**Kick-off: cam indexer drive unit for small rotary assembly machines**

Builders of assembly and packaging machines need a unit that turns a steady motor into exact steps of a dial. We want a mid-priced one, 600 a year.

**Motion and load**
- Eight stations, one per second, with the dial at rest for at least 0.2 s of each. The machine must be able to lengthen any rest by stopping the motor.
- Peak torque at the dial is 90 N m, driving or braking. The dial must be held both ways at rest without a separate brake.
- The dial faces up and carries 2,500 N downward, and 1,200 N sideways at its mounting face.
- No play at rest. Wear must be taken up on the machine, without new parts.

**Interfaces**
- Dial: 80 mm pilot bore, eight M8 screws on a 100 mm circle, entering up to 11 mm.
- Machine frame: four M8 bolts on 130 x 122 mm, centred on the dial axis.
- Drive: the customer's size 040 worm box, beside the unit. It has a horizontal 18 mm hollow shaft with a 6 mm key, and a side face with a 60 mm spigot and four M6 on 75 mm. It gives 45 N m at most.
- Air lines and cables pass up the middle through a stationary opening, at least 24 mm clear.

**Limits**
- Without the worm box: 320 mm along the drive shaft, 240 mm across it, 170 mm high.
- 25 kg at most, so that one fitter can place it.
- Indoors, 0 to 40 °C. No oil may reach the dial or the frame.

**Making it**
We turn, mill, grind, weld and assemble. Regular suppliers cover castings, forgings, sheet metal, mouldings, gears, heat treatment and catalogue parts. We have no machine for grinding curved cam tracks.

# The design

**What one second has to contain**

One input turn per station puts the drive shaft at 60 rpm. I split the turn into 270° of motion and 90° of rest: 0.75 s and 0.25 s. With a modified sine law the dial's peak speed is 1.76 × 45/270 = 0.293 of the input's. I size for 100 N m, 3,000 N down and 1,500 N sideways, which leaves a margin over the brief. The input then needs 100 × 0.293 = 29 N m, or about 33 N m with a tenth lost to friction. At the same 100 N m, an even 180/180 split would need 100 × 0.44/0.9 = 49 N m, more than the worm box gives. The quarter turn of rest also gives a switch time to stop the motor.

**Which cam closes its own play**

Parallel plate cams need a drive shaft parallel to the dial axis, so a level worm box would need a bevel stage. A barrel cam under a ring of downward rollers accepts a level shaft, but its rollers are all parallel. Moving the cam toward them slides it along the rollers and closes nothing.

A globoidal cam beside a turret of radial rollers does better. Neighbouring rollers stand 45° apart, so the rib between them is tapered, and pushing the cam toward the turret wedges out the play. In dwell two rollers straddle a straight stretch of rib and lock the dial both ways.

There are eight bought followers, 19 mm across and 11 mm wide, centred 48.5 mm from the dial axis. Each may see 100/0.0485 = 2,060 N along the cam's axis. In mid-index the input's 29 N m, acting 31.5 mm from that axis, adds 930 N square to it, which makes 2,260 N together. At that point the load passes from one follower to the next, and the one at the cam's end touches it on only about 4 mm near the roller's tip, 9 mm from the stud's root. On a 10 mm stud that gives 2,260 × 9/98 = 210 MPa before preload; the maker's rating has to confirm it for repeated loads. On a flank taken as flat, the contact pressure is 0.418 × √(2,260 × 206,000/(4 × 9.5)) = 1,460 MPa, above the 1,250 MPa or so usual for lasting life of nitrided flanks.

The centre distance follows. The track floor comes 56.5 mm from the dial axis. With 80 mm centres and a 25 mm cam bore, 11 mm of metal remains under it. At 70 mm only 1 mm would remain.

**Moving the cam by hundredths**

The track is cut for 79.95 mm centres. At 80 mm each dwell flank has 0.05 × sin 22.5° = 0.02 mm of play. The input bearings sit in two covers whose bores are 1 mm off centre, the offset lying square to the line of centres. Turning both covers by 3° moves the cam 0.05 mm and closes the play; a little more preloads it. Their slots allow 25° each way, or 0.42 mm. Flange screws and a lock screw from the end face hold each one. Sliding bearing blocks would do the same job but need guides and a harder seal; a round cover needs one O-ring.

The rollers push along the cam's axis, so the input runs on two 30204 taper roller bearings. Shims behind the cups are ground at fitting, to centre the cam and preload the bearings.

**Carrying the dial in little height**

Two spaced bearings would need two seats bored in line. One 80 x 120 x 16 crossed roller bearing takes thrust, side load and tipping. Adding everything at its worst, the radial load is 3,560 N, the thrust 3,930 N, and the tipping moment 1,500 × 0.038 + 2,060 × 0.052 + 930 × 0.0485 = 209 N m. The equivalent load is 3,560 + 2 × 209,000/99 + 0.44 × 3,930 = 9,500 N, against a static rating of at least 42,100 N. Both rings are clamped: the inner between turret and table, the outer between housing and retainer. A 0.3 mm gap at each joint makes sure that the screws clamp the ring.

The table is separate from the turret because the bearing, retainer and seal have to go on between them. Two 6 mm dowels on a 64 mm circle could carry the whole torque: 100/0.064 = 1,560 N each, 55 MPa.

**A dry hole through an oil bath**

The oil stands at the drive axis, so the cam dips and wets the followers and input bearings. The central opening passes through that bath. A stationary tube, 27 mm inside and 35 mm outside, stands on the housing floor with an O-ring under its flange. Two lip seals turn round it above the oil, with grease between them. A larger seal closes the table's neck. The crossed roller bearing lies above the oil and gets a grease nipple.

**Making the pieces at 600 a year**

The housing is grey iron, sand cast with one core. A solid block of its outer size would weigh about 25 kg before most of it was milled away. The casting needs draft, even walls and machining stock. The cam is 78 mm across and cannot pass the 58 mm cover seats. It goes in through the 111 mm opening under the output bearing, where its 100 mm diagonal fits, and then moves sideways into place.

The cam decides the most. We can't grind a curved track, so I choose 41CrAlMo7: turned, milled on five axes, then nitrided, which distorts little. The straight dwell rib can be ground; the helical flanks are only polished. A flank that isn't working falls away by up to 0.6 mm, so that rollers take up load gradually.

The shaft and turret are turned from tempered 42CrMo4. Table, tube, retainer, covers and signal cam are turned from C45, with seal lands on the table and tube hardened and ground. The plate for the worm box is milled from S235 flat. Bearings, followers, seals, sight glass, plugs, keys, lock nut, shims and screws are bought.

The worm box has to follow the shaft when the covers are reset. The plate's M8 screws therefore sit in 9 mm holes, which give 0.5 mm each way against a 0.42 mm shift.

**Putting it together**

The cam goes in first, then the keyed shaft through it, then the lock nut. The bearing cones and covers follow from both sides, with the shims ground to suit. The tube is screwed to the floor. The turret, with its followers and bearing, is lowered with two followers astride the dwell rib. Retainer, table and seals close the top. The preload is set, and the input seals, access cap, glass, oil and plugs follow. The signal cam, the worm box plate and the drive key go on last.

**Against the brief**

- Eight stations, one a second, 0.2 s of rest: met, 0.25 s. Longer rests: the signal cam's quarter-turn notch marks the rest; stopping within its 0.25 s is to be tested with the customer's motor.
- 90 N m, held both ways: not met for lasting service. The dowels hold, but in mid-index the flank pressure is still about 1,390 MPa at 90 N m. The cam must grow from 78 to about 81 mm in diameter, which gives nearly 6 mm of contact, and its way into the housing must be checked again. Otherwise the buyer must confirm at most about 70 N m in mid-index, which hasn't been answered yet. The life of followers and cam flanks under preload is to be tested.
- 2,500 N down and 1,200 N sideways: met, with a bearing factor of about 4.4 at higher loads.
- No play at rest: the adjustment closes it; to be tested on the dial. Wear taken up in place: met, about 0.37 mm of travel after the first setting. The worm box and its plate have to come off first, because they hide one cover's screws.
- Dial, frame and worm box interfaces: met, with an 80 mm pilot and eight M8 tapped 12 mm deep on 100 mm; four 9 mm holes on 130 x 122 mm; an 18 mm shaft with a 6 mm key, a 60 mm bore and four holes for M6 screws on 75 mm. Input torque: about 33 N m of the 45 available.
- Opening: met, 27 mm against 24 mm.
- Size: met, 285 x 209 x 151 mm within 320 x 240 x 170 mm. The breather will add a little to the 209.
- Mass: met by estimate, about 20 kg of the 25 kg allowed; to be weighed.
- 0 to 40 °C and no leaks: to be tested.
- Middle price: not costed; the bought parts and our own hours have to be priced before release.

Some weak spots stay open. In mid-index the load passes between followers on a short contact at the cam's end, where wear will show first; a cam of larger diameter would lengthen it. The polished helical flanks limit the preload and the accuracy in motion. The access opening faces the machine frame, so inspecting the rib usually means lifting the unit off, and the cap is renewed each time. The output bearing needs regular greasing. The upper oil plug must be changed for a breather before running; the model doesn't have one yet.

design.py (build123d, millimetres) builds the pieces and their assembly, and ends with product, the parts list, where each made piece names the folder of its shop programs. Its other words: bodies: what moves as one, the first standing still; joins: how the copies of a body hold; joints: a tree, each at 0 in the pose drawn; loose: taken away before the rest moves; followers: pushed along until they touch; order: each copy with the way it comes from, and how far; show: about six seconds of the product at work; stands: false if it is held, hung or bolted down; mounted: what a wall, door or bench holds; hosted: borne by the machine named in part_of; pushed: stays until it is moved on; part_of: the larger machine; carries: the load of its use; yearly: how many are made in a year; spec: the ratings, loads, sizes and flows of such a product; fills: oil, gas, sand, potting or vacuum in a vessel, not drawn.

FILE: design.py
"""Roller gear cam indexer, table type: 80 mm centres, 8 stops, 270 degrees of index."""
import math

from build123d import *


PITCH = {4: 0.7, 5: 0.8, 6: 1, 8: 1.25}  # ISO metric coarse threads
TAP_DRILL = {4: 3.3, 5: 4.2, 6: 5, 8: 6.8}
CLEARANCE = {4: 4.5, 5: 5.5, 6: 6.6, 8: 9}
COUNTERBORE = {4: 8, 5: 10, 6: 11, 8: 15}
REAM_STOCK, REAM_ROOM = 0.2, 1
MOUTH = 0.3  # countersink of a tapped hole, a side
EDGE = 0.5  # chamfer on turned edges
SLIP, PUSH, TIGHT = 0.04, 0.01, 0.02  # play of a spigot and of a ground push fit, and interference of a press seat or keyway
RUBBER_TIGHT = 0.3  # oversize of rubber rims, and undersize of sealing lips
LEAD_IN, LEAD_DROP = 2, 0.85  # taper where a seal or a press fit starts
CORD, GROOVE_W, GROOVE_DEPTH = 2, 2.65, 1.5  # O-rings and their grooves

# Motion
CENTRES = 80
STOPS, INDEX_ANGLE = 8, 270
STEP, DWELL = 360 / STOPS, 360 - INDEX_ANGLE

# Bought units
ROLLER_D, ROLLER_W, COLLAR_D, COLLAR_T = 19, 11, 15, 1  # indexer cam follower with a plain grooved stud, to no public standard
STUD_D, STUD_L, STUD_NECK = 10, 14, 9
TAPER_BORE, TAPER_OD, TAPER_T = 20, 47, 15.25  # ISO 355 bearing 30204
CROSS_BORE, CROSS_OD, CROSS_W = 80, 120, 16  # crossed roller bearing
CROSS_PITCH, CROSS_VEE = 99, 4.3
INPUT_SEAL, TUBE_SEAL, TABLE_SEAL = (TAPER_BORE, 35, 7), (35, 47, 7), (90, 110, 8)  # DIN 3760 AS: shaft, bore, width
SEAL_STOP = 2  # ledge behind a lip seal
CAM_KEY, DRIVE_KEY = (8, 7, 32, 4), (6, 6, 32, 3.5)  # DIN 6885 A: width, height, length, depth in the shaft
NUT_D, NUT_FACE, NUT_T, NUT_PITCH = 38, 32, 7, 1.5  # DIN 981 lock nut KM5
SHIM, BACKING = (37, TAPER_OD, 1), (TAPER_BORE, 28, 2)  # DIN 988: bore, outside, thickness
CAP_D, CAP_T, CAP_WALL = 70, 7, 1.5  # rubber-covered sealing cap
GLASS_D, GLASS_VIEW, GLASS_H, GLASS_CROWN = 22, 18, 8, 28
PLUG_D, PLUG_PITCH, PLUG_L, PLUG_PROUD = 13.157, 1.337, 10, 1  # R1/4, DIN 906
DOWEL_D, DOWEL_L = 6, 20

# Housing, about the output axis and the cam's middle plane
BODY_W, BODY_D, END_Z, END_R, END_CHAMFER = 114, 100, 131, 9, 0.8
BASE_W = 149
BASE_H, BASE_Y, BASE_T, EAR_CHAMFER = 154, -55, 15, 10
RELIEF_W, RELIEF_Z, RELIEF_R, EAR_R = 96, 44, 16, 5  # the two bays between the ears
SHOULDER_Z, SHOULDER_R = 52, 3.5
DRAFT, CAST_R, CAST_STOCK = 2, 3, 2.5
EAR_HOLES = [(x, BASE_Y, z) for x in (-65, 65) for z in (-61, 61)]
END_HOLES, END_TAP = [(x, y, END_Z) for x in (-44, 44) for y in (-39, 39)], 14
LOCK_HOLES, LOCK_TAP = [(x, 0, END_Z) for x in (-50.5, 50.5)], 13
PLUG_HOLES = [(-23, 32, END_Z), (23, -32, END_Z)]
CAP_Z, ACCESS_D = 85, 66
PLATE_HOLES, PLATE_TAP = [(BASE_W / 2, y, z) for y in (-30, 30) for z in (-22, 22)], 14
CHAMBER_W, CHAMBER_R, CHAMBER_FILLET = 66, 41, 4  # room for the cam
WELL_D, WELL_Y, THROAT_D = 114, 32, 111  # room for the turret, and its way in
CAM_ROOM_D, ROLLER_ROOM_D, ROLLER_ROOM_W = 83, 115, 24  # milled through the cored walls, so that a shifted core touches nothing
PASSAGE_Y, PASSAGE_Z, PASSAGE_SLOPE = 38, 63, 6  # the cam's way in, under the output bearing's shoulder
SUMP_W, SUMP_Z, SUMP_R = 94, 67, 10  # keeps the lower walls even
BOSS_D, BOSS_Y, CROSS_Y = 144, 58, 44
NIPPLE_AT, NIPPLE_SPOT, NIPPLE_TAP = (-70, CROSS_Y + CROSS_W / 2, 0), 20, 9  # feeds the groove round the output bearing
SPOT_D, SPOT_Y = 78.5, -44  # seat of the centre tube
M4_TAP, M5_TAP = 8.5, 9

# Cam and input shaft
CAM_D, CAM_W, CAM_BORE, WAIST_R, KEYWAY_DEPTH = 78, 62, 25, 44, 3.3
CAM_HUB, CAM_RECESS, ROOT_R = 44, 42, 3  # the hub is clamped between the shaft's collar and a lock nut
MESH = CENTRES - 0.05  # the cam is cut for this distance: closed to it by the eccentric covers, it has no play at any angle
EASE, EASE_SWING, TAKE_OVER = 0.6, 5, 1  # a flank that doesn't work falls away by so much, over so many degrees of the turret
RUNOUT_R, RUNOUT_Z, RUNOUT_ANGLE = 30, 18, 240  # where the rib's thin ends are cut away
SEAT_D, SHAFT_COLLAR, CONE_X, UNDERCUT_D, UNDERCUT_W = CAM_BORE - PUSH, 30, 32, 22.7, 3
JOURNAL_D, JOURNAL_END, THREAD_END = TAPER_BORE + TIGHT, 47, CONE_X - BACKING[2]
LAND_D, LAND_END, STUB_D, STUB_END = 19.9, 76, 16, -119  # the cones pass clear over the seal lands, 20 h11
DRIVE_D, DRIVE_END = 18, 166  # keyed shaft 18
DRIVE_KEY_AT = 125
CUP_X = CONE_X + TAPER_T

# Eccentric covers
ECCENTRIC, COVER_SWING = 1, 25  # offset of the bore, and degrees of adjustment each way
COVER_D, COVER_T, COVER_SPIGOT, COVER_L, COVER_PCD, COVER_GROOVE = 82, 10, 58, 22, 69, 15
COVER_SINK, COVER_SCREWS, PIN_HOLE_D, PIN_HOLE_DEPTH = 5.5, 4, 5, 5
COVER_ROOM, CUP_DEPTH = COVER_D + 0.5, BODY_W / 2 - CUP_X - SHIM[2]  # a shim behind each cup is ground at fitting, to centre the cam and preload its bearings

# Output
TURRET_D, TURRET_BORE, TURRET_Y, FLAT_R, FLAT_END = 86, 40, -13, 42, 13
FLANK_END = FLAT_R + COLLAR_T + ROLLER_W - EDGE
HUB_D, SHOULDER_T, TABLE_SPIGOT, NIP = TABLE_SEAL[0], 5, 4, 0.3  # the gap NIP lets the screws clamp each bearing ring
TABLE_Y = CROSS_Y + CROSS_W - TABLE_SPIGOT
TURRET_END, TURRET_TAP = TABLE_Y - NIP, 11
RING_Y, TUBE_SEAL_Y = TABLE_Y - GROOVE_DEPTH, TURRET_END - TUBE_SEAL[2] - 1
TABLE_D, TABLE_NECK, TABLE_FACE, TABLE_H, PILOT_D, TABLE_BORE = 120, 15, 34, 37, 80, 37
DIAL_PCD, DIAL_TAP, TABLE_PCD, TABLE_SINK = 100, 12, 64, 16
RETAINER_T, RETAINER_HUB, RETAINER_H, RETAINER_PCD, RETAINER_SINK = 7, 120, 12, 133, 4
TUBE_SPIGOT, TUBE_BORE, TUBE_MOUTH, TUBE_PCD, TUBE_SINK = 47, 27, 1.5, 63, 5.5
TUBE_D, TUBE_FLANGE, TUBE_FLANGE_T, TUBE_L = TUBE_SEAL[0], 78, 14, 151
FACE_RING = 73  # O-rings under the tube's flange and under the table
RING_SCREWS = 8

# Signal cam and reducer plate
DISC_D, DISC_T, SIGNAL_HUB, SIGNAL_L, SIGNAL_X = 48, 6, 30, 20, -99
NOTCH_R, NOTCH_FILLET, SIGNAL_TURN = 15.5, 3.5, 80
SIGNAL_SCREW_AT = 13
PLATE_W, PLATE_UP, PLATE_DOWN, PLATE_T = 104, 50, 125, 12
REDUCER_SPIGOT, REDUCER_PCD, REDUCER_SINK, PLATE_SINK = 60, 75, 6.5, 8.2  # side face of a worm box 040, which centres the plate on the shaft

BELOW = (Align.CENTER, Align.CENTER, Align.MAX)
ABOVE = (Align.CENTER, Align.CENTER, Align.MIN)


def turned(*half_section):
    """A solid of revolution about z, from (radius, z) corners."""
    with BuildPart() as body:
        with BuildSketch(Plane.XZ):
            with BuildLine():
                Polyline(*half_section, close=True)
            make_face()
        revolve(axis=Axis.Z)
    return body.part


def circle_of(pcd, count=RING_SCREWS, start=None):
    """Evenly spaced places, straddling the axes unless a start angle is given."""
    start = 180 / count if start is None else start
    return [tuple(Vector(pcd / 2, 0).rotate(Axis.Z, start + 360 * k / count))[:2] for k in range(count)]


def facing(way, *points):
    """Locations on a face that looks this way."""
    return Locations(*[Plane(point, z_dir=way).location for point in points])


def drill_depth(size, thread):
    return thread + 2 * PITCH[size]


def tapped(size, depth, blind=True):
    """A tapped hole at each current location."""
    CounterSinkHole(size / 2, size / 2 + MOUTH, depth, 90)
    if blind:
        Hole(TAP_DRILL[size] / 2, drill_depth(size, depth))


def counterbored(size, sink, depth):
    CounterBoreHole(CLEARANCE[size] / 2, COUNTERBORE[size] / 2, sink, depth)


def bored(d, depth):
    Cylinder(d / 2, depth, align=BELOW, mode=Mode.SUBTRACT)


def dowel_hole():
    """Blind, so the dowel stays in; the drill runs on past the reamer."""
    bored(DOWEL_D, DOWEL_L / 2)
    bored(DOWEL_D - REAM_STOCK, DOWEL_L / 2 + REAM_ROOM)


def notch(radius, angle, corner):
    """What lies outside a radius, over an angle about +x, with the corners that a cutter leaves."""
    ends = [Vector(3 * radius, 0).rotate(Axis.Z, a) for a in (-angle / 2, 0, angle / 2)]
    with BuildSketch() as gap:
        with BuildLine():
            ThreePointArc(*ends)
            Polyline(ends[0], (0, 0), ends[-1])
        make_face()
        Circle(radius, mode=Mode.SUBTRACT)
        fillet([v for v in gap.vertices() if 1 < abs(v.Y) < radius], corner)
    return gap.sketch


def base_outline(side_stock=0):
    with BuildSketch() as outline:
        Rectangle(BASE_W + 2 * side_stock, BASE_H)
        chamfer(outline.vertices(), EAR_CHAMFER + side_stock)
        rows = outline.vertices().group_by(Axis.Y)
        fillet(rows[0] + rows[-1], EAR_R)
    return outline.sketch


def base_relief():
    """The two cast recesses that leave an H-shaped face to bolt the unit down on."""
    with BuildPart() as relief:
        with BuildSketch(Plane.XZ.offset(CAST_STOCK - BASE_Y)) as bays:
            Rectangle(2 * BASE_W, 3 * END_Z)
            Rectangle(2 * BASE_W, BASE_H, mode=Mode.SUBTRACT)
            with Locations((0, BASE_H / 2), (0, -BASE_H / 2)):
                RectangleRounded(RELIEF_W, BASE_H - 2 * RELIEF_Z, RELIEF_R)
            fillet([v for v in bays.vertices() if abs(v.Y) > BASE_H / 2 - 1 and abs(v.X) < BODY_W / 2], EAR_R)
        extrude(amount=BODY_D / 2 + BASE_Y - CAST_STOCK, taper=DRAFT)
        fillet(relief.edges().group_by(Axis.Y)[-1], CAST_R)
    return relief.part


def oil_room():
    """The cored inside of the housing"""
    with BuildPart() as room:
        with BuildSketch(Plane.XZ.offset(CHAMBER_R)):
            Circle(WELL_D / 2)
            RectangleRounded(SUMP_W, SUMP_Z, SUMP_R, align=(Align.CENTER, Align.MAX))
        extrude(amount=-CHAMBER_R - WELL_Y)
        fillet(room.edges().filter_by(Plane.XZ), CHAMBER_FILLET)
        with BuildPart() as chamber:
            with BuildSketch(Plane.YZ):
                Polygon((-CHAMBER_R, 0), (PASSAGE_Y, 0), (PASSAGE_Y, PASSAGE_Z), (CHAMBER_R, PASSAGE_Z + PASSAGE_SLOPE),
                        (CHAMBER_R, CENTRES + CHAMBER_R), (-CHAMBER_R, CENTRES + CHAMBER_R), align=None)
            extrude(amount=CHAMBER_W / 2, both=True)
            fillet(chamber.edges(), CHAMBER_FILLET)
    return room.part


def make_housing():
    with BuildPart() as housing:
        with Locations((0, 0, -BASE_H / 2)):
            Box(BODY_W, BODY_D, BASE_H / 2 + END_Z + CAST_STOCK, align=ABOVE)
        fillet(housing.edges().group_by(Axis.Z)[-1].sort_by(Axis.Y)[0], END_R)
        split(bisect_by=Plane.XY.offset(END_Z), keep=Keep.BOTTOM)
        chamfer(housing.edges().group_by(Axis.Z)[-1].sort_by(Axis.Y)[1:], END_CHAMFER)
        Box(BASE_W, BODY_D, 2 * SHOULDER_Z)
        with BuildSketch(Plane.XZ.offset(-BASE_Y)):
            add(base_outline())
            Rectangle(BODY_W, CAP_Z, align=(Align.CENTER, Align.MIN))
        extrude(amount=-BASE_T)
        fillet([e for e in housing.edges().filter_by(Axis.X) if abs(e.center().Y - BASE_Y - BASE_T) + abs(abs(e.center().Z) - SHOULDER_Z) < 0.1], SHOULDER_R)
        add(base_relief(), mode=Mode.SUBTRACT)
        with facing((0, 1, 0), (0, 0, 0)):
            Cylinder(BOSS_D / 2, BOSS_Y, align=ABOVE)
        add(oil_room(), mode=Mode.SUBTRACT)
        Cylinder(ROLLER_ROOM_D / 2, ROLLER_ROOM_W, rotation=(90, 0, 0), mode=Mode.SUBTRACT)
        with facing((1, 0, 0), (0, 0, CENTRES)):
            Cylinder(CAM_ROOM_D / 2, CHAMBER_W, mode=Mode.SUBTRACT)
        # Table side
        with facing((0, 1, 0), (0, BOSS_Y, 0)):
            bored(CROSS_OD + 2 * GROOVE_W, GROOVE_DEPTH - NIP)
            CounterSinkHole(CROSS_OD / 2, CROSS_OD / 2 + GROOVE_DEPTH - NIP + EDGE, BOSS_Y - CROSS_Y, 90)
            bored(THROAT_D, BOSS_Y)
            bored(SPOT_D, BOSS_Y - SPOT_Y)
            bored(TUBE_SPIGOT, BOSS_Y - BASE_Y)
        with facing((0, 1, 0), *[(x, BOSS_Y, z) for x, z in RETAINER_SCREWS]):
            tapped(4, M4_TAP)
        with facing((-1, 0, 0), NIPPLE_AT):
            Cylinder(NIPPLE_SPOT / 2, NIPPLE_SPOT, align=ABOVE, mode=Mode.SUBTRACT)
            tapped(6, NIPPLE_TAP)
        # Base side
        with facing((0, -1, 0), *[(x, BASE_Y, z) for x, z in circle_of(TUBE_PCD)]):
            counterbored(5, TUBE_SINK, BASE_T)
        with facing((0, -1, 0), *EAR_HOLES):
            bored(CLEARANCE[8], BASE_T)
        with facing((0, -1, 0), (0, -BODY_D / 2, CAP_Z)):
            bored(CAP_D, CAP_T)
            bored(ACCESS_D, BODY_D / 2)
        # Sides
        for side in (-1, 1):
            with facing((side, 0, 0), (side * BODY_W / 2, ECCENTRIC, CENTRES)):
                with Locations((0, 0, -COVER_T)):
                    Cylinder(COVER_ROOM / 2, BODY_W / 2, align=ABOVE, mode=Mode.SUBTRACT)
                    CounterSinkHole(COVER_SPIGOT / 2, COVER_SPIGOT / 2 + LEAD_DROP, COVER_L, 90)
                with Locations(*[(u, v, -COVER_T) for u, v in circle_of(COVER_PCD, COVER_SCREWS)]):
                    tapped(5, M5_TAP)
        with facing((1, 0, 0), *PLATE_HOLES):
            tapped(8, PLATE_TAP)
        # End face
        with Locations(*END_HOLES):
            tapped(8, END_TAP)
        with Locations(*LOCK_HOLES):
            tapped(8, LOCK_TAP)
        with Locations(*PLUG_HOLES):
            bored(PLUG_D, 2 * PLUG_L)
        with Locations((0, 0, END_Z)):
            CounterBoreHole(GLASS_VIEW / 2, GLASS_D / 2, GLASS_H, 2 * GLASS_H)
    return housing.part


def modified_sine(t):
    """Travel and speed of the motion law, for t from 0 to 1."""
    k = 4 + math.pi
    if 1 / 8 < t < 7 / 8:
        a = math.pi * (1 + 4 * t) / 3
        return (2 + math.pi * t - 9 / 4 * math.sin(a)) / k, math.pi * (1 - 3 * math.cos(a)) / k
    a = 4 * math.pi * t
    return (4 * round(t) + math.pi * t - math.sin(a) / 4) / k, math.pi * (1 - math.cos(a)) / k


def spaced(first, last):
    return [first + (last - first) * k / 6 for k in range(7)]


def relief(swing):
    """Two rollers always bear on opposite flanks: a flank works from just past the cam's middle to one step beyond it.
    Before and after, it falls away, so that rollers take up their load gradually and none is pinched between two flanks."""
    idle = max(TAKE_OVER - swing, swing - STEP, 0)
    return EASE * math.sin(math.pi / 2 * min(idle / EASE_SWING, 1)) ** 2


def track_section(angle):
    """The lines along which one roller touches both flanks when the cam has turned by this angle from mid-dwell."""
    moves, rest = divmod(angle - DWELL / 2, 360)
    travel, speed = modified_sine(min(rest / INDEX_ANGLE, 1))
    swing = STEP * (moves + travel - 0.5)
    along, across = Vector(-1, 0, 0).rotate(Axis.Y, swing), Vector(0, 0, 1).rotate(Axis.Y, swing)
    left, right = [], []
    for reach in spaced(FLAT_R - 3, FLANK_END):
        centre = Vector(MESH, 0, 0) + along * reach
        normal = (across * centre.X + Vector(0, reach * speed * STEP / INDEX_ANGLE, 0)).normalized()
        left.append(centre - normal * (ROLLER_D / 2 + relief(swing)))
        right.append(centre + normal * (ROLLER_D / 2 + relief(-swing)))
    left_root, right_root = ([end + (along * math.sin(a) + inward * (1 - math.cos(a))) * ROOT_R for a in spaced(0, math.pi / 2)]
                             for end, inward in ((left[-1], normal), (right[-1], -normal)))
    sides = (left, left_root, spaced(left_root[-1], right_root[-1]), right_root[::-1], right[::-1], spaced(right[0], left[0]))
    outline = Wire([Edge.make_spline(points, parameters=spaced(0, 1)) for points in sides])
    return outline.rotate(Axis.Z, -angle)


def track():
    """The room that a roller sweeps as it enters, dwells, crosses the middle, dwells again and leaves."""
    first, last, stretch = int(DWELL / 2 - 360), int(720 - DWELL / 2), 15
    walls = [wall for start in range(first, last, stretch) for wall in Solid.make_loft([track_section(angle) for angle in spaced(start, start + stretch)]).faces()[:6]]
    return Solid(Shell([Face(track_section(first)), *walls, Face(track_section(last))]))


def make_cam():
    """Globoidal cam. The turret lies toward +x, where the keyway marks the middle of the dwell."""
    with BuildPart() as cam:
        Cylinder(CAM_D / 2, CAM_W, rotation=(0, 0, 180))
        chamfer(cam.edges().filter_by(GeomType.CIRCLE), EDGE)
        Hole(CAM_BORE / 2)
        for end in (-1, 1):
            with facing((0, 0, end), (0, 0, end * CAM_W / 2)):
                bored(CAM_RECESS, (CAM_W - CAM_HUB) / 2)
        chamfer(cam.edges().filter_by(GeomType.CIRCLE).group_by(SortBy.RADIUS)[0], EDGE)
        Torus(CENTRES, WAIST_R, mode=Mode.SUBTRACT)
        add(track(), mode=Mode.SUBTRACT)
        for end in (-1, 1):
            extrude(Pos(0, 0, end * RUNOUT_Z) * notch(RUNOUT_R, RUNOUT_ANGLE, ROOT_R), ROLLER_D, (0, 0, end), mode=Mode.SUBTRACT)
        Box(CAM_BORE / 2 + KEYWAY_DEPTH, CAM_KEY[0] + PUSH, CAM_W, align=(Align.MIN, Align.CENTER, Align.CENTER), mode=Mode.SUBTRACT)
    return cam.part


def shaft_end(d, end):
    """Corners from one end of the input shaft to the back of its bearing cone."""
    land, journal = LAND_D / 2, JOURNAL_D / 2
    return [(0, end), (d / 2 - EDGE, end), (d / 2, end - EDGE), (d / 2, LAND_END), (TAPER_BORE / 2 - LEAD_DROP, LAND_END), (land, LAND_END - LEAD_IN),
            (land, JOURNAL_END), (journal, JOURNAL_END), (journal, CONE_X)]


def make_input_shaft():
    collar, seat, neck, thread, hub = (d / 2 for d in (SHAFT_COLLAR, SEAT_D, UNDERCUT_D, CAM_BORE, CAM_HUB))
    with BuildPart() as shaft:
        add(turned(*shaft_end(DRIVE_D, DRIVE_END), (collar, CONE_X), (collar, hub), (seat, hub), (seat, UNDERCUT_W - hub), (neck, UNDERCUT_W - hub), (neck, -hub),
                   (thread, -hub), (thread, 1 - THREAD_END), (thread - 1, -THREAD_END), (JOURNAL_D / 2, -THREAD_END),
                   *[(r, -z) for r, z in reversed(shaft_end(STUB_D, -STUB_END))]))
        for (width, _, length, depth), d, at in ((CAM_KEY, CAM_BORE, 0), (DRIVE_KEY, DRIVE_D, DRIVE_KEY_AT)):
            with BuildSketch(Plane.YZ.offset(d / 2 - depth)):
                with Locations((0, at)):
                    SlotOverall(length, width - TIGHT, rotation=90)
            extrude(amount=width, mode=Mode.SUBTRACT)
    return shaft.part


def make_eccentric_cover():
    """Turning it in its slots moves the cam toward the turret. The outer face lies on z = 0, the seats toward -y. The cup slides out by hand."""
    r, rim = (COVER_SPIGOT - SLIP) / 2, COVER_D / 2
    seal, stop, cup = INPUT_SEAL[1] / 2, INPUT_SEAL[1] / 2 - SEAL_STOP, TAPER_OD / 2
    with BuildPart() as cover:
        add(turned((0, 0), (rim - EDGE, 0), (rim, -EDGE), (rim, -COVER_T), (r, -COVER_T), (r, LEAD_IN - COVER_L), (r - LEAD_DROP, -COVER_L), (0, -COVER_L)))
        with BuildSketch(Plane.XZ):
            with Locations((COVER_SPIGOT / 2, -COVER_GROOVE)):
                Rectangle(2 * GROOVE_DEPTH, GROOVE_W)
        revolve(axis=Axis.Z, mode=Mode.SUBTRACT)
        with Locations((0, -ECCENTRIC)):
            add(turned((0, 0), (seal + EDGE, 0), (seal, -2 * EDGE), (seal, -INPUT_SEAL[2]), (stop, -INPUT_SEAL[2]), (stop, -CUP_DEPTH),
                       (cup, -CUP_DEPTH), (cup, EDGE - COVER_L), (cup + EDGE, -COVER_L), (0, -COVER_L)), mode=Mode.SUBTRACT)
        for width, depth in ((COUNTERBORE[5], COVER_SINK), (CLEARANCE[5], COVER_T)):
            with BuildSketch():
                for k in range(COVER_SCREWS):
                    middle = (k + 0.5) * 360 / COVER_SCREWS
                    SlotArc(Edge.make_circle(COVER_PCD / 2, Plane.XY, middle - COVER_SWING, middle + COVER_SWING), width)
            extrude(amount=-depth, mode=Mode.SUBTRACT)
        with Locations(*circle_of(COVER_PCD, 2, 0)):  # for a pin spanner
            bored(PIN_HOLE_D, PIN_HOLE_DEPTH)
    return cover.part


def make_turret():
    """The followers' axes lie in z = 0. A lip seal inside the table's screws and an O-ring outside them keep oil from their holes."""
    r, bore, seat, ring, seal = (d / 2 for d in (TURRET_D, TURRET_BORE, CROSS_BORE, FACE_RING, TUBE_SEAL[1]))
    with BuildPart() as turret:
        add(turned((bore, TURRET_Y), (r - EDGE, TURRET_Y), (r, TURRET_Y + EDGE), (r, CROSS_Y - SHOULDER_T), (HUB_D / 2, CROSS_Y - SHOULDER_T),
                   (HUB_D / 2, CROSS_Y), (seat, CROSS_Y), (seat, RING_Y - EDGE), (seat - EDGE, RING_Y), (ring, RING_Y), (ring, TURRET_END),
                   (seal + EDGE, TURRET_END), (seal, TURRET_END - EDGE), (seal, TUBE_SEAL_Y), (bore, TUBE_SEAL_Y)))
        with Locations(*FOLLOWER_PLACES):
            Box(2 * FLAT_END, 2 * ROLLER_D, ROLLER_W, align=ABOVE, mode=Mode.SUBTRACT)
            bored(STUD_D, FLAT_R - bore + 2)
        with facing((0, 0, -1), *[(x, y, TURRET_Y) for x, y in STUD_SCREWS]):
            tapped(5, -TURRET_Y, blind=False)
        with Locations((0, 0, TURRET_END)):
            with Locations(*circle_of(TABLE_PCD)):
                tapped(6, TURRET_TAP)
            with Locations(*DOWELS):
                dowel_hole()
    return turret.part


def make_table():
    """The dowels locate it. An M5 screw over each of them jacks it off."""
    spigot, hub, rim, pilot, bore, seal = (d / 2 for d in (CROSS_BORE - SLIP, HUB_D, TABLE_D, PILOT_D, TABLE_BORE, TUBE_SEAL[1]))
    with BuildPart() as table:
        add(turned((bore, 0), (spigot - EDGE, 0), (spigot, EDGE), (spigot, TABLE_SPIGOT), (hub - LEAD_DROP, TABLE_SPIGOT), (hub, TABLE_SPIGOT + LEAD_IN),
                   (hub, TABLE_NECK), (rim - EDGE, TABLE_NECK), (rim, TABLE_NECK + EDGE), (rim, TABLE_FACE - EDGE), (rim - EDGE, TABLE_FACE), (pilot, TABLE_FACE),
                   (pilot, TABLE_H - EDGE), (pilot - EDGE, TABLE_H), (bore, TABLE_H)))
        with Locations((0, 0, TABLE_H)):
            CounterSinkHole(seal, seal + EDGE, TUBE_SEAL[2], 90)  # the gap between the two tube seals is packed with grease
            with Locations(*circle_of(TABLE_PCD)):
                counterbored(6, TABLE_SINK, TABLE_H)
            with Locations(*DOWELS):
                CounterBoreHole(5 / 2, CLEARANCE[6] / 2, TABLE_SINK, TABLE_H)
        with facing((0, 0, -1), *DOWELS):
            dowel_hole()
        with Locations(*[(x, y, TABLE_FACE) for x, y in circle_of(DIAL_PCD, STOPS, 0)]):
            tapped(8, DIAL_TAP)
    return table.part


def make_retainer():
    rim, hub, seal, ring, lap, floor = BOSS_D / 2, RETAINER_HUB / 2, TABLE_SEAL[1] / 2, CROSS_OD / 2, RETAINER_LAP, RETAINER_H - TABLE_SEAL[2]
    with BuildPart() as retainer:
        add(turned((ring, 0), (rim - EDGE, 0), (rim, EDGE), (rim, RETAINER_T - EDGE), (rim - EDGE, RETAINER_T), (hub, RETAINER_T), (hub, RETAINER_H - EDGE),
                   (hub - EDGE, RETAINER_H), (seal + EDGE, RETAINER_H), (seal, RETAINER_H - EDGE), (seal, floor), (seal - SEAL_STOP, floor), (seal - SEAL_STOP, lap), (ring, lap)))
        with Locations(*[(x, y, RETAINER_T) for x, y in RETAINER_SCREWS]):
            counterbored(4, RETAINER_SINK, RETAINER_T)
    return retainer.part


def make_centre_tube():
    bore, spigot, flange, r, seat = TUBE_BORE / 2, (TUBE_SPIGOT - SLIP) / 2, TUBE_FLANGE / 2, TUBE_D / 2, SPOT_Y - BASE_Y
    with BuildPart() as tube:
        add(turned((bore, TUBE_MOUTH), (bore + TUBE_MOUTH, 0), (spigot - EDGE, 0), (spigot, EDGE), (spigot, seat), (FACE_RING / 2, seat),
                   (FACE_RING / 2, seat + GROOVE_DEPTH), (flange, seat + GROOVE_DEPTH), (flange, seat + TUBE_FLANGE_T),
                   (r, seat + TUBE_FLANGE_T), (r, TUBE_L - LEAD_IN), (r - LEAD_DROP, TUBE_L), (bore + EDGE, TUBE_L), (bore, TUBE_L - EDGE)))
        with facing((0, 0, -1), *[(x, y, seat) for x, y in circle_of(TUBE_PCD)]):
            tapped(5, M5_TAP)
    return tube.part


def make_access_cap():
    """A sheet cup covered in rubber. Like a lip seal, it is pierced, prised out and renewed."""
    r, inside = (CAP_D + RUBBER_TIGHT) / 2, CAP_D / 2 - CAP_WALL
    return turned((0, 0), (r - 2 * EDGE, 0), (r, 2 * EDGE), (r, CAP_T - 2 * EDGE), (r - EDGE, CAP_T), (inside, CAP_T), (inside, CAP_WALL), (0, CAP_WALL))


def make_signal_cam():
    with BuildPart() as signal:
        Cylinder(DISC_D / 2, DISC_T, align=ABOVE)
        chamfer(signal.edges().filter_by(GeomType.CIRCLE), EDGE)
        Cylinder(SIGNAL_HUB / 2, SIGNAL_L, align=ABOVE)
        chamfer(signal.edges().sort_by(Axis.Z)[-1], EDGE)
        Hole(STUB_D / 2)
        extrude(notch(NOTCH_R, DWELL, NOTCH_FILLET), DISC_T, (0, 0, 1), mode=Mode.SUBTRACT)  # a proximity switch reads the dwell from it
        with facing((1, 0, 0), (SIGNAL_HUB / 2, 0, SIGNAL_SCREW_AT)):
            bored(6, SIGNAL_HUB / 2)
    return signal.part


def make_reducer_plate():
    """About the input axis; the face on the housing lies on z = 0, and +x points to the output axis."""
    with BuildPart() as plate:
        with Locations((-PLATE_UP, 0)):
            Box(PLATE_UP + PLATE_DOWN, PLATE_W, PLATE_T, align=(Align.MIN, Align.CENTER, Align.MIN))
        chamfer(plate.edges().filter_by(Plane.XY), EDGE)
        Hole(REDUCER_SPIGOT / 2)
        with facing((0, 0, -1), *circle_of(REDUCER_PCD, 4)):
            counterbored(6, REDUCER_SINK, PLATE_T)
        with Locations(*[(CENTRES - z, y, PLATE_T) for _, y, z in PLATE_HOLES]):
            counterbored(8, PLATE_SINK, PLATE_T)
    return plate.part


def make_follower_stud():
    """The collar's seat lies on z = 0; the needles are drawn as one with the stud"""
    r, neck, collar, top = (STUD_D + TIGHT) / 2, STUD_NECK / 2, COLLAR_D / 2, COLLAR_T + ROLLER_W
    return turned((0, -STUD_L), (r - EDGE, -STUD_L), (r, EDGE - STUD_L), (r, -STUD_L / 2 - 2.5), (neck, -STUD_L / 2 - 2), (neck, 2 - STUD_L / 2), (r, 2.5 - STUD_L / 2),
                  (r, 0), (collar, 0), (collar, COLLAR_T - 0.05), (collar - 1, COLLAR_T - 0.05), (collar - 1, top - 1.5), (collar, top - 1.5), (collar, top), (0, top))


def make_follower_roller():
    r, collar, top = ROLLER_D / 2, COLLAR_D / 2, COLLAR_T + ROLLER_W
    return turned((collar - 0.98, COLLAR_T), (r - EDGE, COLLAR_T), (r, COLLAR_T + EDGE), (r, top - EDGE), (r - EDGE, top), (collar + 0.1, top), (collar + 0.1, top - 1.55), (collar - 0.98, top - 1.55))


def make_bearing_cup():
    """The cup's back lies on z = 0."""
    r = TAPER_OD / 2
    return turned((18.2, 0), (r - 1, 0), (r, 1), (r, 12), (21, 12))


def make_bearing_cone():
    """The rollers and their cage are drawn as one band"""
    r = TAPER_BORE / 2
    return turned((r, 1.25), (13.6, 1.25), (13.6, 3), (18.86, 3), (20.96, 12), (16.6, 13), (16.6, TAPER_T), (r + 1, TAPER_T), (r, TAPER_T - 1))


def make_output_bearing_outer():
    """A groove and two holes lead grease to the rollers."""
    r, p, c = CROSS_OD / 2, CROSS_PITCH / 2 + 0.25, CROSS_W / 2
    with BuildPart() as ring:
        add(turned((p, 0), (r - EDGE, 0), (r, EDGE), (r, c - 1.5), (r - 0.8, c), (r, c + 1.5), (r, CROSS_W - EDGE), (r - EDGE, CROSS_W),
                   (p, CROSS_W), (p, c + CROSS_VEE), (p + CROSS_VEE, c), (p, c - CROSS_VEE)))
        with Locations((0, 0, c)):
            Cylinder(1, CROSS_OD, rotation=(0, 90, 0), mode=Mode.SUBTRACT)
    return ring.part


def make_output_bearing_inner():
    """The crossed rollers are drawn as one ridge"""
    r, p, c = CROSS_BORE / 2, CROSS_PITCH / 2 - 0.25, CROSS_W / 2
    vee = CROSS_VEE + 0.45
    return turned((r, EDGE), (r + EDGE, 0), (p, 0), (p, c - vee), (p + vee, c), (p, c + vee), (p, CROSS_W), (r + EDGE, CROSS_W), (r, CROSS_W - EDGE))


def make_seal(d, od, w):
    """The air side, with its dust lip, lies on z = 0."""
    case = [(0.93, 0), (1, 0.1), (1, 0.9), (0.93, 1), (0.76, 1), (0.72, 0.28)]
    lip = [(0.3, 0.28), (0.25, 0.42), (0.36, 0.8), (0.3, 0.95), (0.23, 0.95), (0, 0.72), (0.2, 0.28), (0.015, 0.1), (0.015, 0.04), (0.22, 0)]
    d, od = d - RUBBER_TIGHT, od + RUBBER_TIGHT
    return turned(*[((d + a * (od - d)) / 2, b * w) for a, b in case], *[(d / 2 + a * w, b * w) for a, b in lip])


def make_o_ring(bore):
    with BuildPart() as ring:
        Torus((bore + CORD) / 2, CORD / 2)
    return ring.part


def make_shim_ring(bore, d, thickness):
    with BuildPart() as shim:
        Cylinder(d / 2 - SLIP, thickness, align=ABOVE)
        Hole(bore / 2 + SLIP)
    return shim.part


def make_lock_nut():
    """The face that clamps lies on z = 0."""
    with BuildPart() as nut:
        add(turned((CAM_BORE / 2, 0), (NUT_FACE / 2, 0), (NUT_D / 2, 1.7), (NUT_D / 2, NUT_T), (CAM_BORE / 2, NUT_T)))
        with PolarLocations(NUT_D / 2, 4):
            Box(4, 5, NUT_T, align=ABOVE, mode=Mode.SUBTRACT)
    return nut.part


def make_grease_nipple():
    """DIN 71412 A, M6. The hexagon's underside lies on z = 0."""
    with BuildPart() as nipple:
        add(turned((0, -5.5), (2.4, -5.5), (3, -4.9), (3, 3), (2.45, 4.4), (2.45, 5.8), (3.25, 6.8), (3.25, 7.9), (1.6, 10.5), (0, 10.5)))
        with BuildSketch():
            RegularPolygon(3.5, 6, major_radius=False, rotation=30)
        extrude(amount=3)
        with Locations((0, 0, 3)):
            bored(2.5, 8.5)
        with Locations((0, 0, 10.5)):
            bored(2, 0.5)
            Sphere(0.9, align=BELOW)
    return nipple.part


def make_key(width, height, length, _):
    with BuildPart() as key:
        with BuildSketch():
            SlotOverall(length, width)
        extrude(amount=height)
        chamfer(key.edges().filter_by(Plane.XY), 0.3)
    return key.part


def make_dowel():
    with BuildPart() as dowel:
        Cylinder(DOWEL_D / 2, DOWEL_L, align=ABOVE)
        chamfer(dowel.edges().filter_by(GeomType.CIRCLE), 0.6)
    return dowel.part


def make_cap_screw(d, length):
    head, socket = {4: (7, 3), 5: (8.5, 4), 6: (10, 5), 8: (13, 6)}[d]
    with BuildPart() as screw:
        Cylinder(head / 2, d, align=ABOVE)
        Cylinder(d / 2, length, align=BELOW)
        chamfer([screw.edges().sort_by(Axis.Z)[k] for k in (0, -1)], 0.6)
        with BuildSketch(Plane.XY.offset(d)):
            RegularPolygon(socket / 2, 6, major_radius=False)
        extrude(amount=-0.55 * d, mode=Mode.SUBTRACT)
    return screw.part


def make_set_screw(d, length, socket):
    """The socket's face lies on z = 0. Also the oil plug, whose taper is drawn straight"""
    with BuildPart() as screw:
        Cylinder(d / 2, length, align=BELOW)
        chamfer(screw.edges().filter_by(GeomType.CIRCLE), max(0.6, d / 14))
        with BuildSketch():
            RegularPolygon(socket / 2, 6, major_radius=False)
        extrude(amount=-0.45 * length, mode=Mode.SUBTRACT)
    return screw.part


def make_glass_rim():
    r, view = (GLASS_D + RUBBER_TIGHT) / 2, GLASS_VIEW / 2
    return turned((view, 0), (r - EDGE, 0), (r, EDGE), (r, GLASS_H - EDGE), (r - EDGE, GLASS_H), (view + 1, GLASS_H), (view, GLASS_H - 1))


def make_glass_window():
    with BuildPart() as window:
        with Locations((0, 0, GLASS_H - EDGE)):
            Cylinder(GLASS_VIEW / 2, 2.5, align=BELOW)
            Sphere(GLASS_CROWN, align=BELOW, mode=Mode.INTERSECT)
    return window.part


def make_glass_reflector():
    with BuildPart() as reflector:
        with BuildSketch(Plane.XY.offset(GLASS_H - 3)):
            Circle(GLASS_VIEW / 2)
            with PolarLocations(6.3, 4, 45):
                Ellipse(2.2, 3.4, mode=Mode.SUBTRACT)
        extrude(amount=-0.8)
    return reflector.part

RETAINER_LAP = CROSS_Y + CROSS_W - BOSS_Y - NIP
FOLLOWER_PLACES = [Rot(0, 0, (k + 0.5) * STEP) * Pos(FLAT_R, 0, 0) * Rot(0, 90, 0) for k in range(STOPS)]
STUD_SCREWS = circle_of(2 * FLAT_R - STUD_L, STOPS)
DOWELS = circle_of(TABLE_PCD, 2, 0)
RETAINER_SCREWS = circle_of(RETAINER_PCD, 12)

OUT_Z = BASE_H / 2
IN_Z = OUT_Z + CENTRES
HOUSING = Pos(0, 0, OUT_Z)
OUTPUT = HOUSING * Rot(-90, 0, 0)  # z along the output axis, toward the table
SIDES = [Pos(0, 0, IN_Z) * Rot(0, turn, 0) for turn in (90, -90)]  # z along the input axis, outward
INPUT = SIDES[0]
COVERS = [side * Pos(0, ECCENTRIC, BODY_W / 2) for side in SIDES]
SIGNAL = INPUT * Pos(0, 0, SIGNAL_X) * Rot(0, 0, SIGNAL_TURN)
FOLLOWERS = [OUTPUT * place for place in FOLLOWER_PLACES]
GLASS = HOUSING * Pos(0, 0, END_Z - GLASS_H)
FLIP = Rot(180, 0, 0)
BOLT_OUT = 11

if __name__ == "__main__":
    cover, cup, cone, stud, roller = make_eccentric_cover(), make_bearing_cup(), make_bearing_cone(), make_follower_stud(), make_follower_roller()
    m4x10, m5x12, m6x30, m8x16 = make_cap_screw(4, 10), make_cap_screw(5, 12), make_cap_screw(6, 30), make_cap_screw(8, 16)
    assembly = Compound(children=[
        HOUSING * make_housing(),  # Housing-1
        HOUSING * Pos(0, -BODY_D / 2, CAP_Z) * Rot(-90, 0, 0) * make_access_cap(),  # Access cap-1
        GLASS * make_glass_rim(),  # Sight glass rim-1
        GLASS * make_glass_window(),  # Sight glass window-1
        GLASS * make_glass_reflector(),  # Sight glass reflector-1
        *[HOUSING * Pos(x, y, z + PLUG_PROUD) * make_set_screw(PLUG_D, PLUG_L, 7) for x, y, z in PLUG_HOLES],  # Oil plug
        *[Pos(x, y, IN_Z + COVER_D / 2 + 10) * make_set_screw(8, 10, 4) for x, y, _ in LOCK_HOLES],  # Cover lock screw
        HOUSING * Pos(EAR_HOLES[-1]) * Rot(-90, 0, 0) * Pos(0, 0, BASE_T + BOLT_OUT) * make_cap_screw(8, 25),  # Mounting bolt-1
        HOUSING * Pos(NIPPLE_AT) * Rot(0, -90, 0) * make_grease_nipple(),  # Grease nipple-1
        INPUT * make_input_shaft(),  # Input shaft-1
        INPUT * make_cam(),  # Cam-1
        Pos(0, 0, IN_Z - CAM_BORE / 2 + CAM_KEY[3]) * FLIP * make_key(*CAM_KEY),  # Cam key-1
        Pos(DRIVE_KEY_AT, 0, IN_Z - DRIVE_D / 2 + DRIVE_KEY[3]) * FLIP * make_key(*DRIVE_KEY),  # Drive key-1
        SIDES[1] * Pos(0, 0, CAM_HUB / 2) * make_lock_nut(),  # Cam lock nut-1
        SIDES[1] * Pos(0, 0, THREAD_END) * make_shim_ring(*BACKING),  # Backing ring-1
        *[side * Pos(0, 0, CUP_X) * make_shim_ring(*SHIM) for side in SIDES],  # Shim ring
        *[side * Pos(0, 0, CUP_X) * FLIP * cone for side in SIDES],  # Input bearing cone
        *[side * Pos(0, 0, CUP_X) * FLIP * cup for side in SIDES],  # Input bearing cup
        *[place * cover for place in COVERS],  # Eccentric cover
        *[place * Pos(0, 0, -COVER_GROOVE) * make_o_ring(COVER_SPIGOT - 2 * GROOVE_DEPTH) for place in COVERS],  # Cover O-ring
        *[side * Pos(0, 0, BODY_W / 2) * FLIP * make_seal(*INPUT_SEAL) for side in SIDES],  # Input seal
        *[place * Pos(x, y, -COVER_SINK) * m5x12 for place in COVERS for x, y in circle_of(COVER_PCD, COVER_SCREWS)],  # Cover screw
        SIGNAL * make_signal_cam(),  # Signal cam-1
        SIGNAL * Pos(STUB_D / 2 + 6, 0, SIGNAL_SCREW_AT) * Rot(0, 90, 0) * make_set_screw(6, 6, 3),  # Signal cam screw-1
        INPUT * Pos(0, 0, BASE_W / 2) * make_reducer_plate(),  # Reducer plate-1
        *[HOUSING * Pos(x + PLATE_T - PLATE_SINK, y, z) * Rot(0, 90, 0) * m8x16 for x, y, z in PLATE_HOLES],  # Plate screw
        OUTPUT * Pos(0, 0, BASE_Y) * make_centre_tube(),  # Centre tube-1
        OUTPUT * Pos(0, 0, SPOT_Y + GROOVE_DEPTH / 2) * make_o_ring(FACE_RING),  # Tube O-ring-1
        *[OUTPUT * Pos(x, y, BASE_Y + TUBE_SINK) * FLIP * m5x12 for x, y in circle_of(TUBE_PCD)],  # Tube screw
        OUTPUT * make_turret(),  # Turret-1
        *[place * stud for place in FOLLOWERS],  # Follower stud
        *[place * roller for place in FOLLOWERS],  # Follower roller
        *[OUTPUT * Pos(x, y, -STUD_NECK / 2 - 8) * FLIP * make_set_screw(5, 8, 2.5) for x, y in STUD_SCREWS],  # Stud screw
        OUTPUT * Pos(0, 0, CROSS_Y) * make_output_bearing_outer(),  # Output bearing outer ring-1
        OUTPUT * Pos(0, 0, CROSS_Y) * make_output_bearing_inner(),  # Output bearing inner ring-1
        OUTPUT * Pos(0, 0, BOSS_Y + NIP - GROOVE_DEPTH / 2) * make_o_ring(CROSS_OD),  # Retainer O-ring-1
        OUTPUT * Pos(0, 0, BOSS_Y + NIP) * make_retainer(),  # Retainer-1
        *[OUTPUT * Pos(x, y, BOSS_Y + NIP + RETAINER_T - RETAINER_SINK) * m4x10 for x, y in RETAINER_SCREWS],  # Retainer screw
        OUTPUT * Pos(0, 0, BOSS_Y + NIP + RETAINER_H) * FLIP * make_seal(*TABLE_SEAL),  # Table seal-1
        OUTPUT * Pos(0, 0, TABLE_Y) * make_table(),  # Table-1
        OUTPUT * Pos(0, 0, RING_Y + GROOVE_DEPTH / 2) * make_o_ring(FACE_RING),  # Table O-ring-1
        *[OUTPUT * Pos(0, 0, y) * FLIP * make_seal(*TUBE_SEAL) for y in (TUBE_SEAL_Y + TUBE_SEAL[2], TABLE_Y + TABLE_H)],  # Tube seal
        *[OUTPUT * Pos(x, y, TURRET_END - DOWEL_L / 2) * make_dowel() for x, y in DOWELS],  # Dowel
        *[OUTPUT * Pos(x, y, TABLE_Y + TABLE_H - TABLE_SINK) * m6x30 for x, y in circle_of(TABLE_PCD)],  # Table screw
    ])


def copies(name, count, first=1):
    return [f"{name}-{k}" for k in range(first, first + count)]


def put(names, way, travel):
    return {"put": [names] if isinstance(names, str) else names, "from": list(way), "travel": travel}


def unit(name, material, finish, grams):
    return {"bought": name, "material": material, "finish": finish, "grams": grams}


def lip_seal(size, grams):
    return unit("rotary shaft seal {} x {} x {}, type AS, nbr".format(*size), "rubber NBR", "black rubber", grams)


def black(name):
    return {"bought": name, "finish": "blackened steel"}


RIGHT, LEFT, BACK, FRONT, UP, DOWN = (1, 0, 0), (-1, 0, 0), (0, 1, 0), (0, -1, 0), (0, 0, 1), (0, 0, -1)
RADIALS = [Plane(place).z_dir for place in FOLLOWERS]
ROLLERS = copies("Follower roller", STOPS)
FOLLOWER = "needle roller cam follower bearing 19 x 11, plain stud 10"
TAPER_BEARING = "taper roller bearing 30204, 20 x 47 x 15.25"
CROSS_BEARING = "crossed roller bearing 80 x 120 x 16, one-piece rings, lubrication groove, at least 42.1 kN static"
SIGHT_GLASS = "push-in oil sight glass 22 x 8"

product = {
    "name": "Roller gear cam indexer",
    "yearly": 600,
    "pieces": {
        "Housing": {"folder": "housing", "material": "cast iron", "finish": "#e2dcc4 paint"},  # the base face, seats and threads stay bare
        "Cam": {"folder": "cam", "material": "nitriding steel 41CrAlMo7", "finish": "nitrided steel"},
        "Input shaft": {"folder": "input_shaft", "material": "alloy steel 42CrMo4", "finish": "ground steel"},
        "Eccentric cover": {"folder": "eccentric_cover", "material": "steel C45", "finish": "blackened steel"},
        "Turret": {"folder": "turret", "material": "alloy steel 42CrMo4", "finish": "steel"},
        "Table": {"folder": "table", "material": "steel C45", "finish": "ground steel"},
        "Retainer": {"folder": "retainer", "material": "steel C45", "finish": "blackened steel"},
        "Centre tube": {"folder": "centre_tube", "material": "steel C45", "finish": "steel"},
        "Signal cam": {"folder": "signal_cam", "material": "steel C45", "finish": "blackened steel"},
        "Reducer plate": {"folder": "reducer_plate", "material": "mild steel S235", "finish": "blackened steel"},
        "Follower stud": unit(FOLLOWER, "bearing steel 100Cr6", "ground steel", 21),
        "Follower roller": unit(FOLLOWER, "bearing steel 100Cr6", "ground steel", 12),
        "Input bearing cup": unit(TAPER_BEARING, "bearing steel 100Cr6", "ground steel", 40),
        "Input bearing cone": unit(TAPER_BEARING, "bearing steel 100Cr6", "ground steel", 80),
        "Output bearing outer ring": unit(CROSS_BEARING, "bearing steel 100Cr6", "ground steel", 402),
        "Output bearing inner ring": unit(CROSS_BEARING, "bearing steel 100Cr6", "ground steel", 298),
        "Input seal": lip_seal(INPUT_SEAL, 10),
        "Tube seal": lip_seal(TUBE_SEAL, 13),
        "Table seal": lip_seal(TABLE_SEAL, 58),
        "Access cap": unit("end cap seal EC 70 x 7, nbr on a steel cup", "rubber NBR", "black rubber", 35),
        "Cover O-ring": {"bought": "ORING 55x2", "material": "rubber NBR"},
        "Tube O-ring": {"bought": "ORING 73x2", "material": "rubber NBR"},
        "Table O-ring": {"bought": "ORING 73x2", "material": "rubber NBR"},
        "Retainer O-ring": {"bought": "ORING 120x2", "material": "rubber NBR"},
        "Sight glass rim": unit(SIGHT_GLASS, "rubber NBR", "black rubber", 1.2),
        "Sight glass window": unit(SIGHT_GLASS, "glass", "clear", 1.5),
        "Sight glass reflector": unit(SIGHT_GLASS, "brass C260", "brass", 1),
        "Oil plug": {**unit("taper screw plug DIN906 R1/4, steel, hexagon socket 7", "mild steel S235", "blackened steel", 8),
                     "threads": [{"male": True, "d": PLUG_D, "pitch": PLUG_PITCH, "taper": "1:16", "from": [0, 0, 0], "to": [0, 0, -PLUG_L]}]},
        "Cam key": unit("parallel key DIN6885 A 8 x 7 x 32, steel C45", "steel C45", "bright steel", 13),
        "Drive key": unit("parallel key DIN6885 A 6 x 6 x 32, steel C45", "steel C45", "bright steel", 9),
        "Shim ring": unit("shim ring 37 x 47 x 1, steel, DIN 988", "spring steel", "bright steel", 5),
        "Backing ring": unit("shim ring 20 x 28 x 2, steel, DIN 988", "spring steel", "bright steel", 5),
        "Cam lock nut": {**unit("slotted lock nut KM5, M25 x 1.5, DIN 981", "steel C45", "bright steel", 28),  # tightened to 70 N m with a tube socket
                         "threads": [{"male": False, "d": CAM_BORE, "pitch": NUT_PITCH, "from": [0, 0, 0], "to": [0, 0, NUT_T]}]},
        "Grease nipple": {**unit("grease nipple M6, DIN 71412 A, straight", "zinc steel", "zinc steel", 3),
                          "threads": [{"male": True, "d": 6, "pitch": PITCH[6], "from": [0, 0, -5.5], "to": [0, 0, 0]}]},
        "Dowel": {"bought": "ISO2338 6x20"},
        "Cover lock screw": black("ISO4026 M8x10"),
        "Signal cam screw": black("ISO4026 M6x6"),
        "Stud screw": black("ISO4026 M5x8"),
        "Mounting bolt": {**black("ISO4762 M8x25"), "hosted": True},
        "Cover screw": black("ISO4762 M5x12"),
        "Tube screw": black("ISO4762 M5x12"),
        "Retainer screw": black("ISO4762 M4x10"),  # tightened crosswise to 2 N m
        "Table screw": black("ISO4762 M6x30"),
        "Plate screw": black("ISO4762 M8x16"),
    },
    "bodies": {
        "housing": ["Housing-1"],
        "camshaft": ["Input shaft-1", "Cam-1", "Cam key-1", "Cam lock nut-1", "Backing ring-1", "Drive key-1", "Signal cam-1", "Signal cam screw-1", *copies("Input bearing cone", 2)],
        "turret": ["Turret-1", "Table-1", "Table O-ring-1", *copies("Tube seal", 2), "Output bearing inner ring-1", *copies("Follower stud", STOPS), *copies("Stud screw", STOPS),
                   *copies("Dowel", 2), *copies("Table screw", RING_SCREWS)],
        **{f"roller {k}": [name] for k, name in enumerate(ROLLERS, 1)},
        "bolt": ["Mounting bolt-1"],
    },
    "joins": [
        ["Cam key-1", "Input shaft-1", "press"], ["Drive key-1", "Input shaft-1", "press"],
        ["Access cap-1", "Housing-1", "press"], ["Sight glass rim-1", "Housing-1", "press"],
        ["Table seal-1", "Retainer-1", "press"], ["Tube seal-1", "Turret-1", "press"], ["Tube seal-2", "Table-1", "press"],
        *[[name, "Input shaft-1", "press"] for name in copies("Input bearing cone", 2)],
        *[[f"Input seal-{k}", f"Eccentric cover-{k}", "press"] for k in (1, 2)],
        *[[name, "Turret-1", "press"] for name in copies("Follower stud", STOPS) + copies("Dowel", 2)],  # the dowels are m6 in H7, drawn at nominal size
        *[[name, "Turret-1", "glue"] for name in copies("Stud screw", STOPS)], ["Signal cam screw-1", "Signal cam-1", "glue"], ["Cam lock nut-1", "Input shaft-1", "glue"],  # thread locker
    ],
    "joints": [  # the eccentric covers turn only for setting, and stand here as clamped
        {"name": "input", "type": "hinge", "on": "housing", "moves": "camshaft", "at": [0, 0, IN_Z], "axis": RIGHT},
        {"name": "output", "type": "hinge", "on": "housing", "moves": "turret", "at": [0, CROSS_Y + CROSS_W / 2, OUT_Z], "axis": BACK},
        *[{"name": f"roller {k}", "type": "hinge", "on": "turret", "moves": f"roller {k}", "at": place.position, "axis": way}
          for k, (place, way) in enumerate(zip(FOLLOWERS, RADIALS), 1)],
        {"name": "bolt", "type": "slide", "on": "housing", "moves": "bolt", "at": (HOUSING * Pos(EAR_HOLES[-1])).position, "axis": BACK, "range": [0, 20], "loose": True},
    ],
    "followers": [{"joint": "output", "between": [name, "Cam-1"], "pushed": True} for name in ROLLERS],  # the rib drives, brakes and locks the turret both ways
    "order": [
        {"put": ["Housing-1"]},
        {"put": ["Cam-1"], "path": [[0, (PASSAGE_Y - CHAMBER_R) / 2, 0], [0, 0, -CENTRES], [0, 110, 0]]},
        {"group": "shaft", "steps": [{"put": ["Input shaft-1"]}, put("Cam key-1", DOWN, 15)]},
        put("@shaft", RIGHT, 200),
        put("Cam lock nut-1", LEFT, 150),
        put("Backing ring-1", LEFT, 150),
        *[step for k, way in ((1, RIGHT), (2, LEFT)) for step in (
            put(f"Input bearing cone-{k}", way, 150),
            {"group": f"cover {k}", "steps": [{"put": [f"Eccentric cover-{k}"]}, *[put(f"{name}-{k}", -Vector(way), 30) for name in ("Shim ring", "Input bearing cup", "Cover O-ring")]]},
            put(f"@cover {k}", way, 150),
            put(copies("Cover screw", COVER_SCREWS, 1 + (k - 1) * COVER_SCREWS), way, 30))],
        {"group": "tube", "steps": [{"put": ["Centre tube-1"]}, put("Tube O-ring-1", FRONT, 20)]},
        put("@tube", BACK, 120),
        put(copies("Tube screw", RING_SCREWS), FRONT, 25),
        {"group": "turret", "steps": [
            {"put": ["Turret-1"]},
            *[put([f"Follower stud-{k}", f"Follower roller-{k}"], way, 20) for k, way in enumerate(RADIALS, 1)],
            put(copies("Stud screw", STOPS), FRONT, 15),
            put(copies("Dowel", 2), BACK, 15),
            put("Tube seal-1", BACK, 25),
            put(["Output bearing inner ring-1", "Output bearing outer ring-1"], BACK, 30)]},
        put("@turret", BACK, 110),
        put("Retainer O-ring-1", BACK, 45),
        {"group": "retainer", "steps": [{"put": ["Retainer-1"]}, put("Table seal-1", BACK, 20)]},
        put("@retainer", BACK, 45),
        put(copies("Retainer screw", len(RETAINER_SCREWS)), BACK, 30),
        put("Table O-ring-1", BACK, 45),
        put("Table-1", BACK, 45),
        put(copies("Table screw", RING_SCREWS), BACK, 50),
        put("Tube seal-2", BACK, 25),
        put("Grease nipple-1", LEFT, 20),
        put(copies("Cover lock screw", 2), UP, 15),
        put("Input seal-1", RIGHT, 150),
        put("Input seal-2", LEFT, 150),
        put("Access cap-1", FRONT, 20),
        put(["Sight glass rim-1", "Sight glass window-1", "Sight glass reflector-1"], UP, 15),
        put(copies("Oil plug", 2), UP, 15),
        put("Signal cam-1", LEFT, 50),
        put("Signal cam screw-1", Plane(SIGNAL).x_dir, 12),
        put("Reducer plate-1", RIGHT, 100),
        put(copies("Plate screw", 4), RIGHT, 30),
        put("Drive key-1", DOWN, 15),
        put("Mounting bolt-1", BACK, 20),
    ],
    "show": [{"move": {"input": 1080}, "seconds": 6, "steady": True}],
    "fills": [{"in": "Housing-1", "of": "mineral oil", "litres": 0.45}],
    "carries": [{"on": ["Table-1"], "newtons": 3000, "way": FRONT}],
    "stands": False,
    "part_of": "rotary assembly machine",
    "mounted": ["Housing-1"],  # in service by its four ears, table up, with a breather in place of the upper oil plug
    "spec": {
        "size": [DRIVE_END - STUB_END, TUBE_L, OUT_Z + END_Z + PLUG_PROUD],
        "grams": 20000,
        "mates": [["Input shaft-1", "keyed shaft 18"], ["Reducer plate-1", "worm box 040 drive"]],
        "work": [{"drive": "input", "by": "motor", "out": "output", "travel": STEP, "newtons": 100000, "rated": 45000}],  # one input turn, by the customer's worm box
        "loads": [{"joint": "output", "newton_metres": 100}, {"joint": "input", "newton_metres": 33}],
    },
}
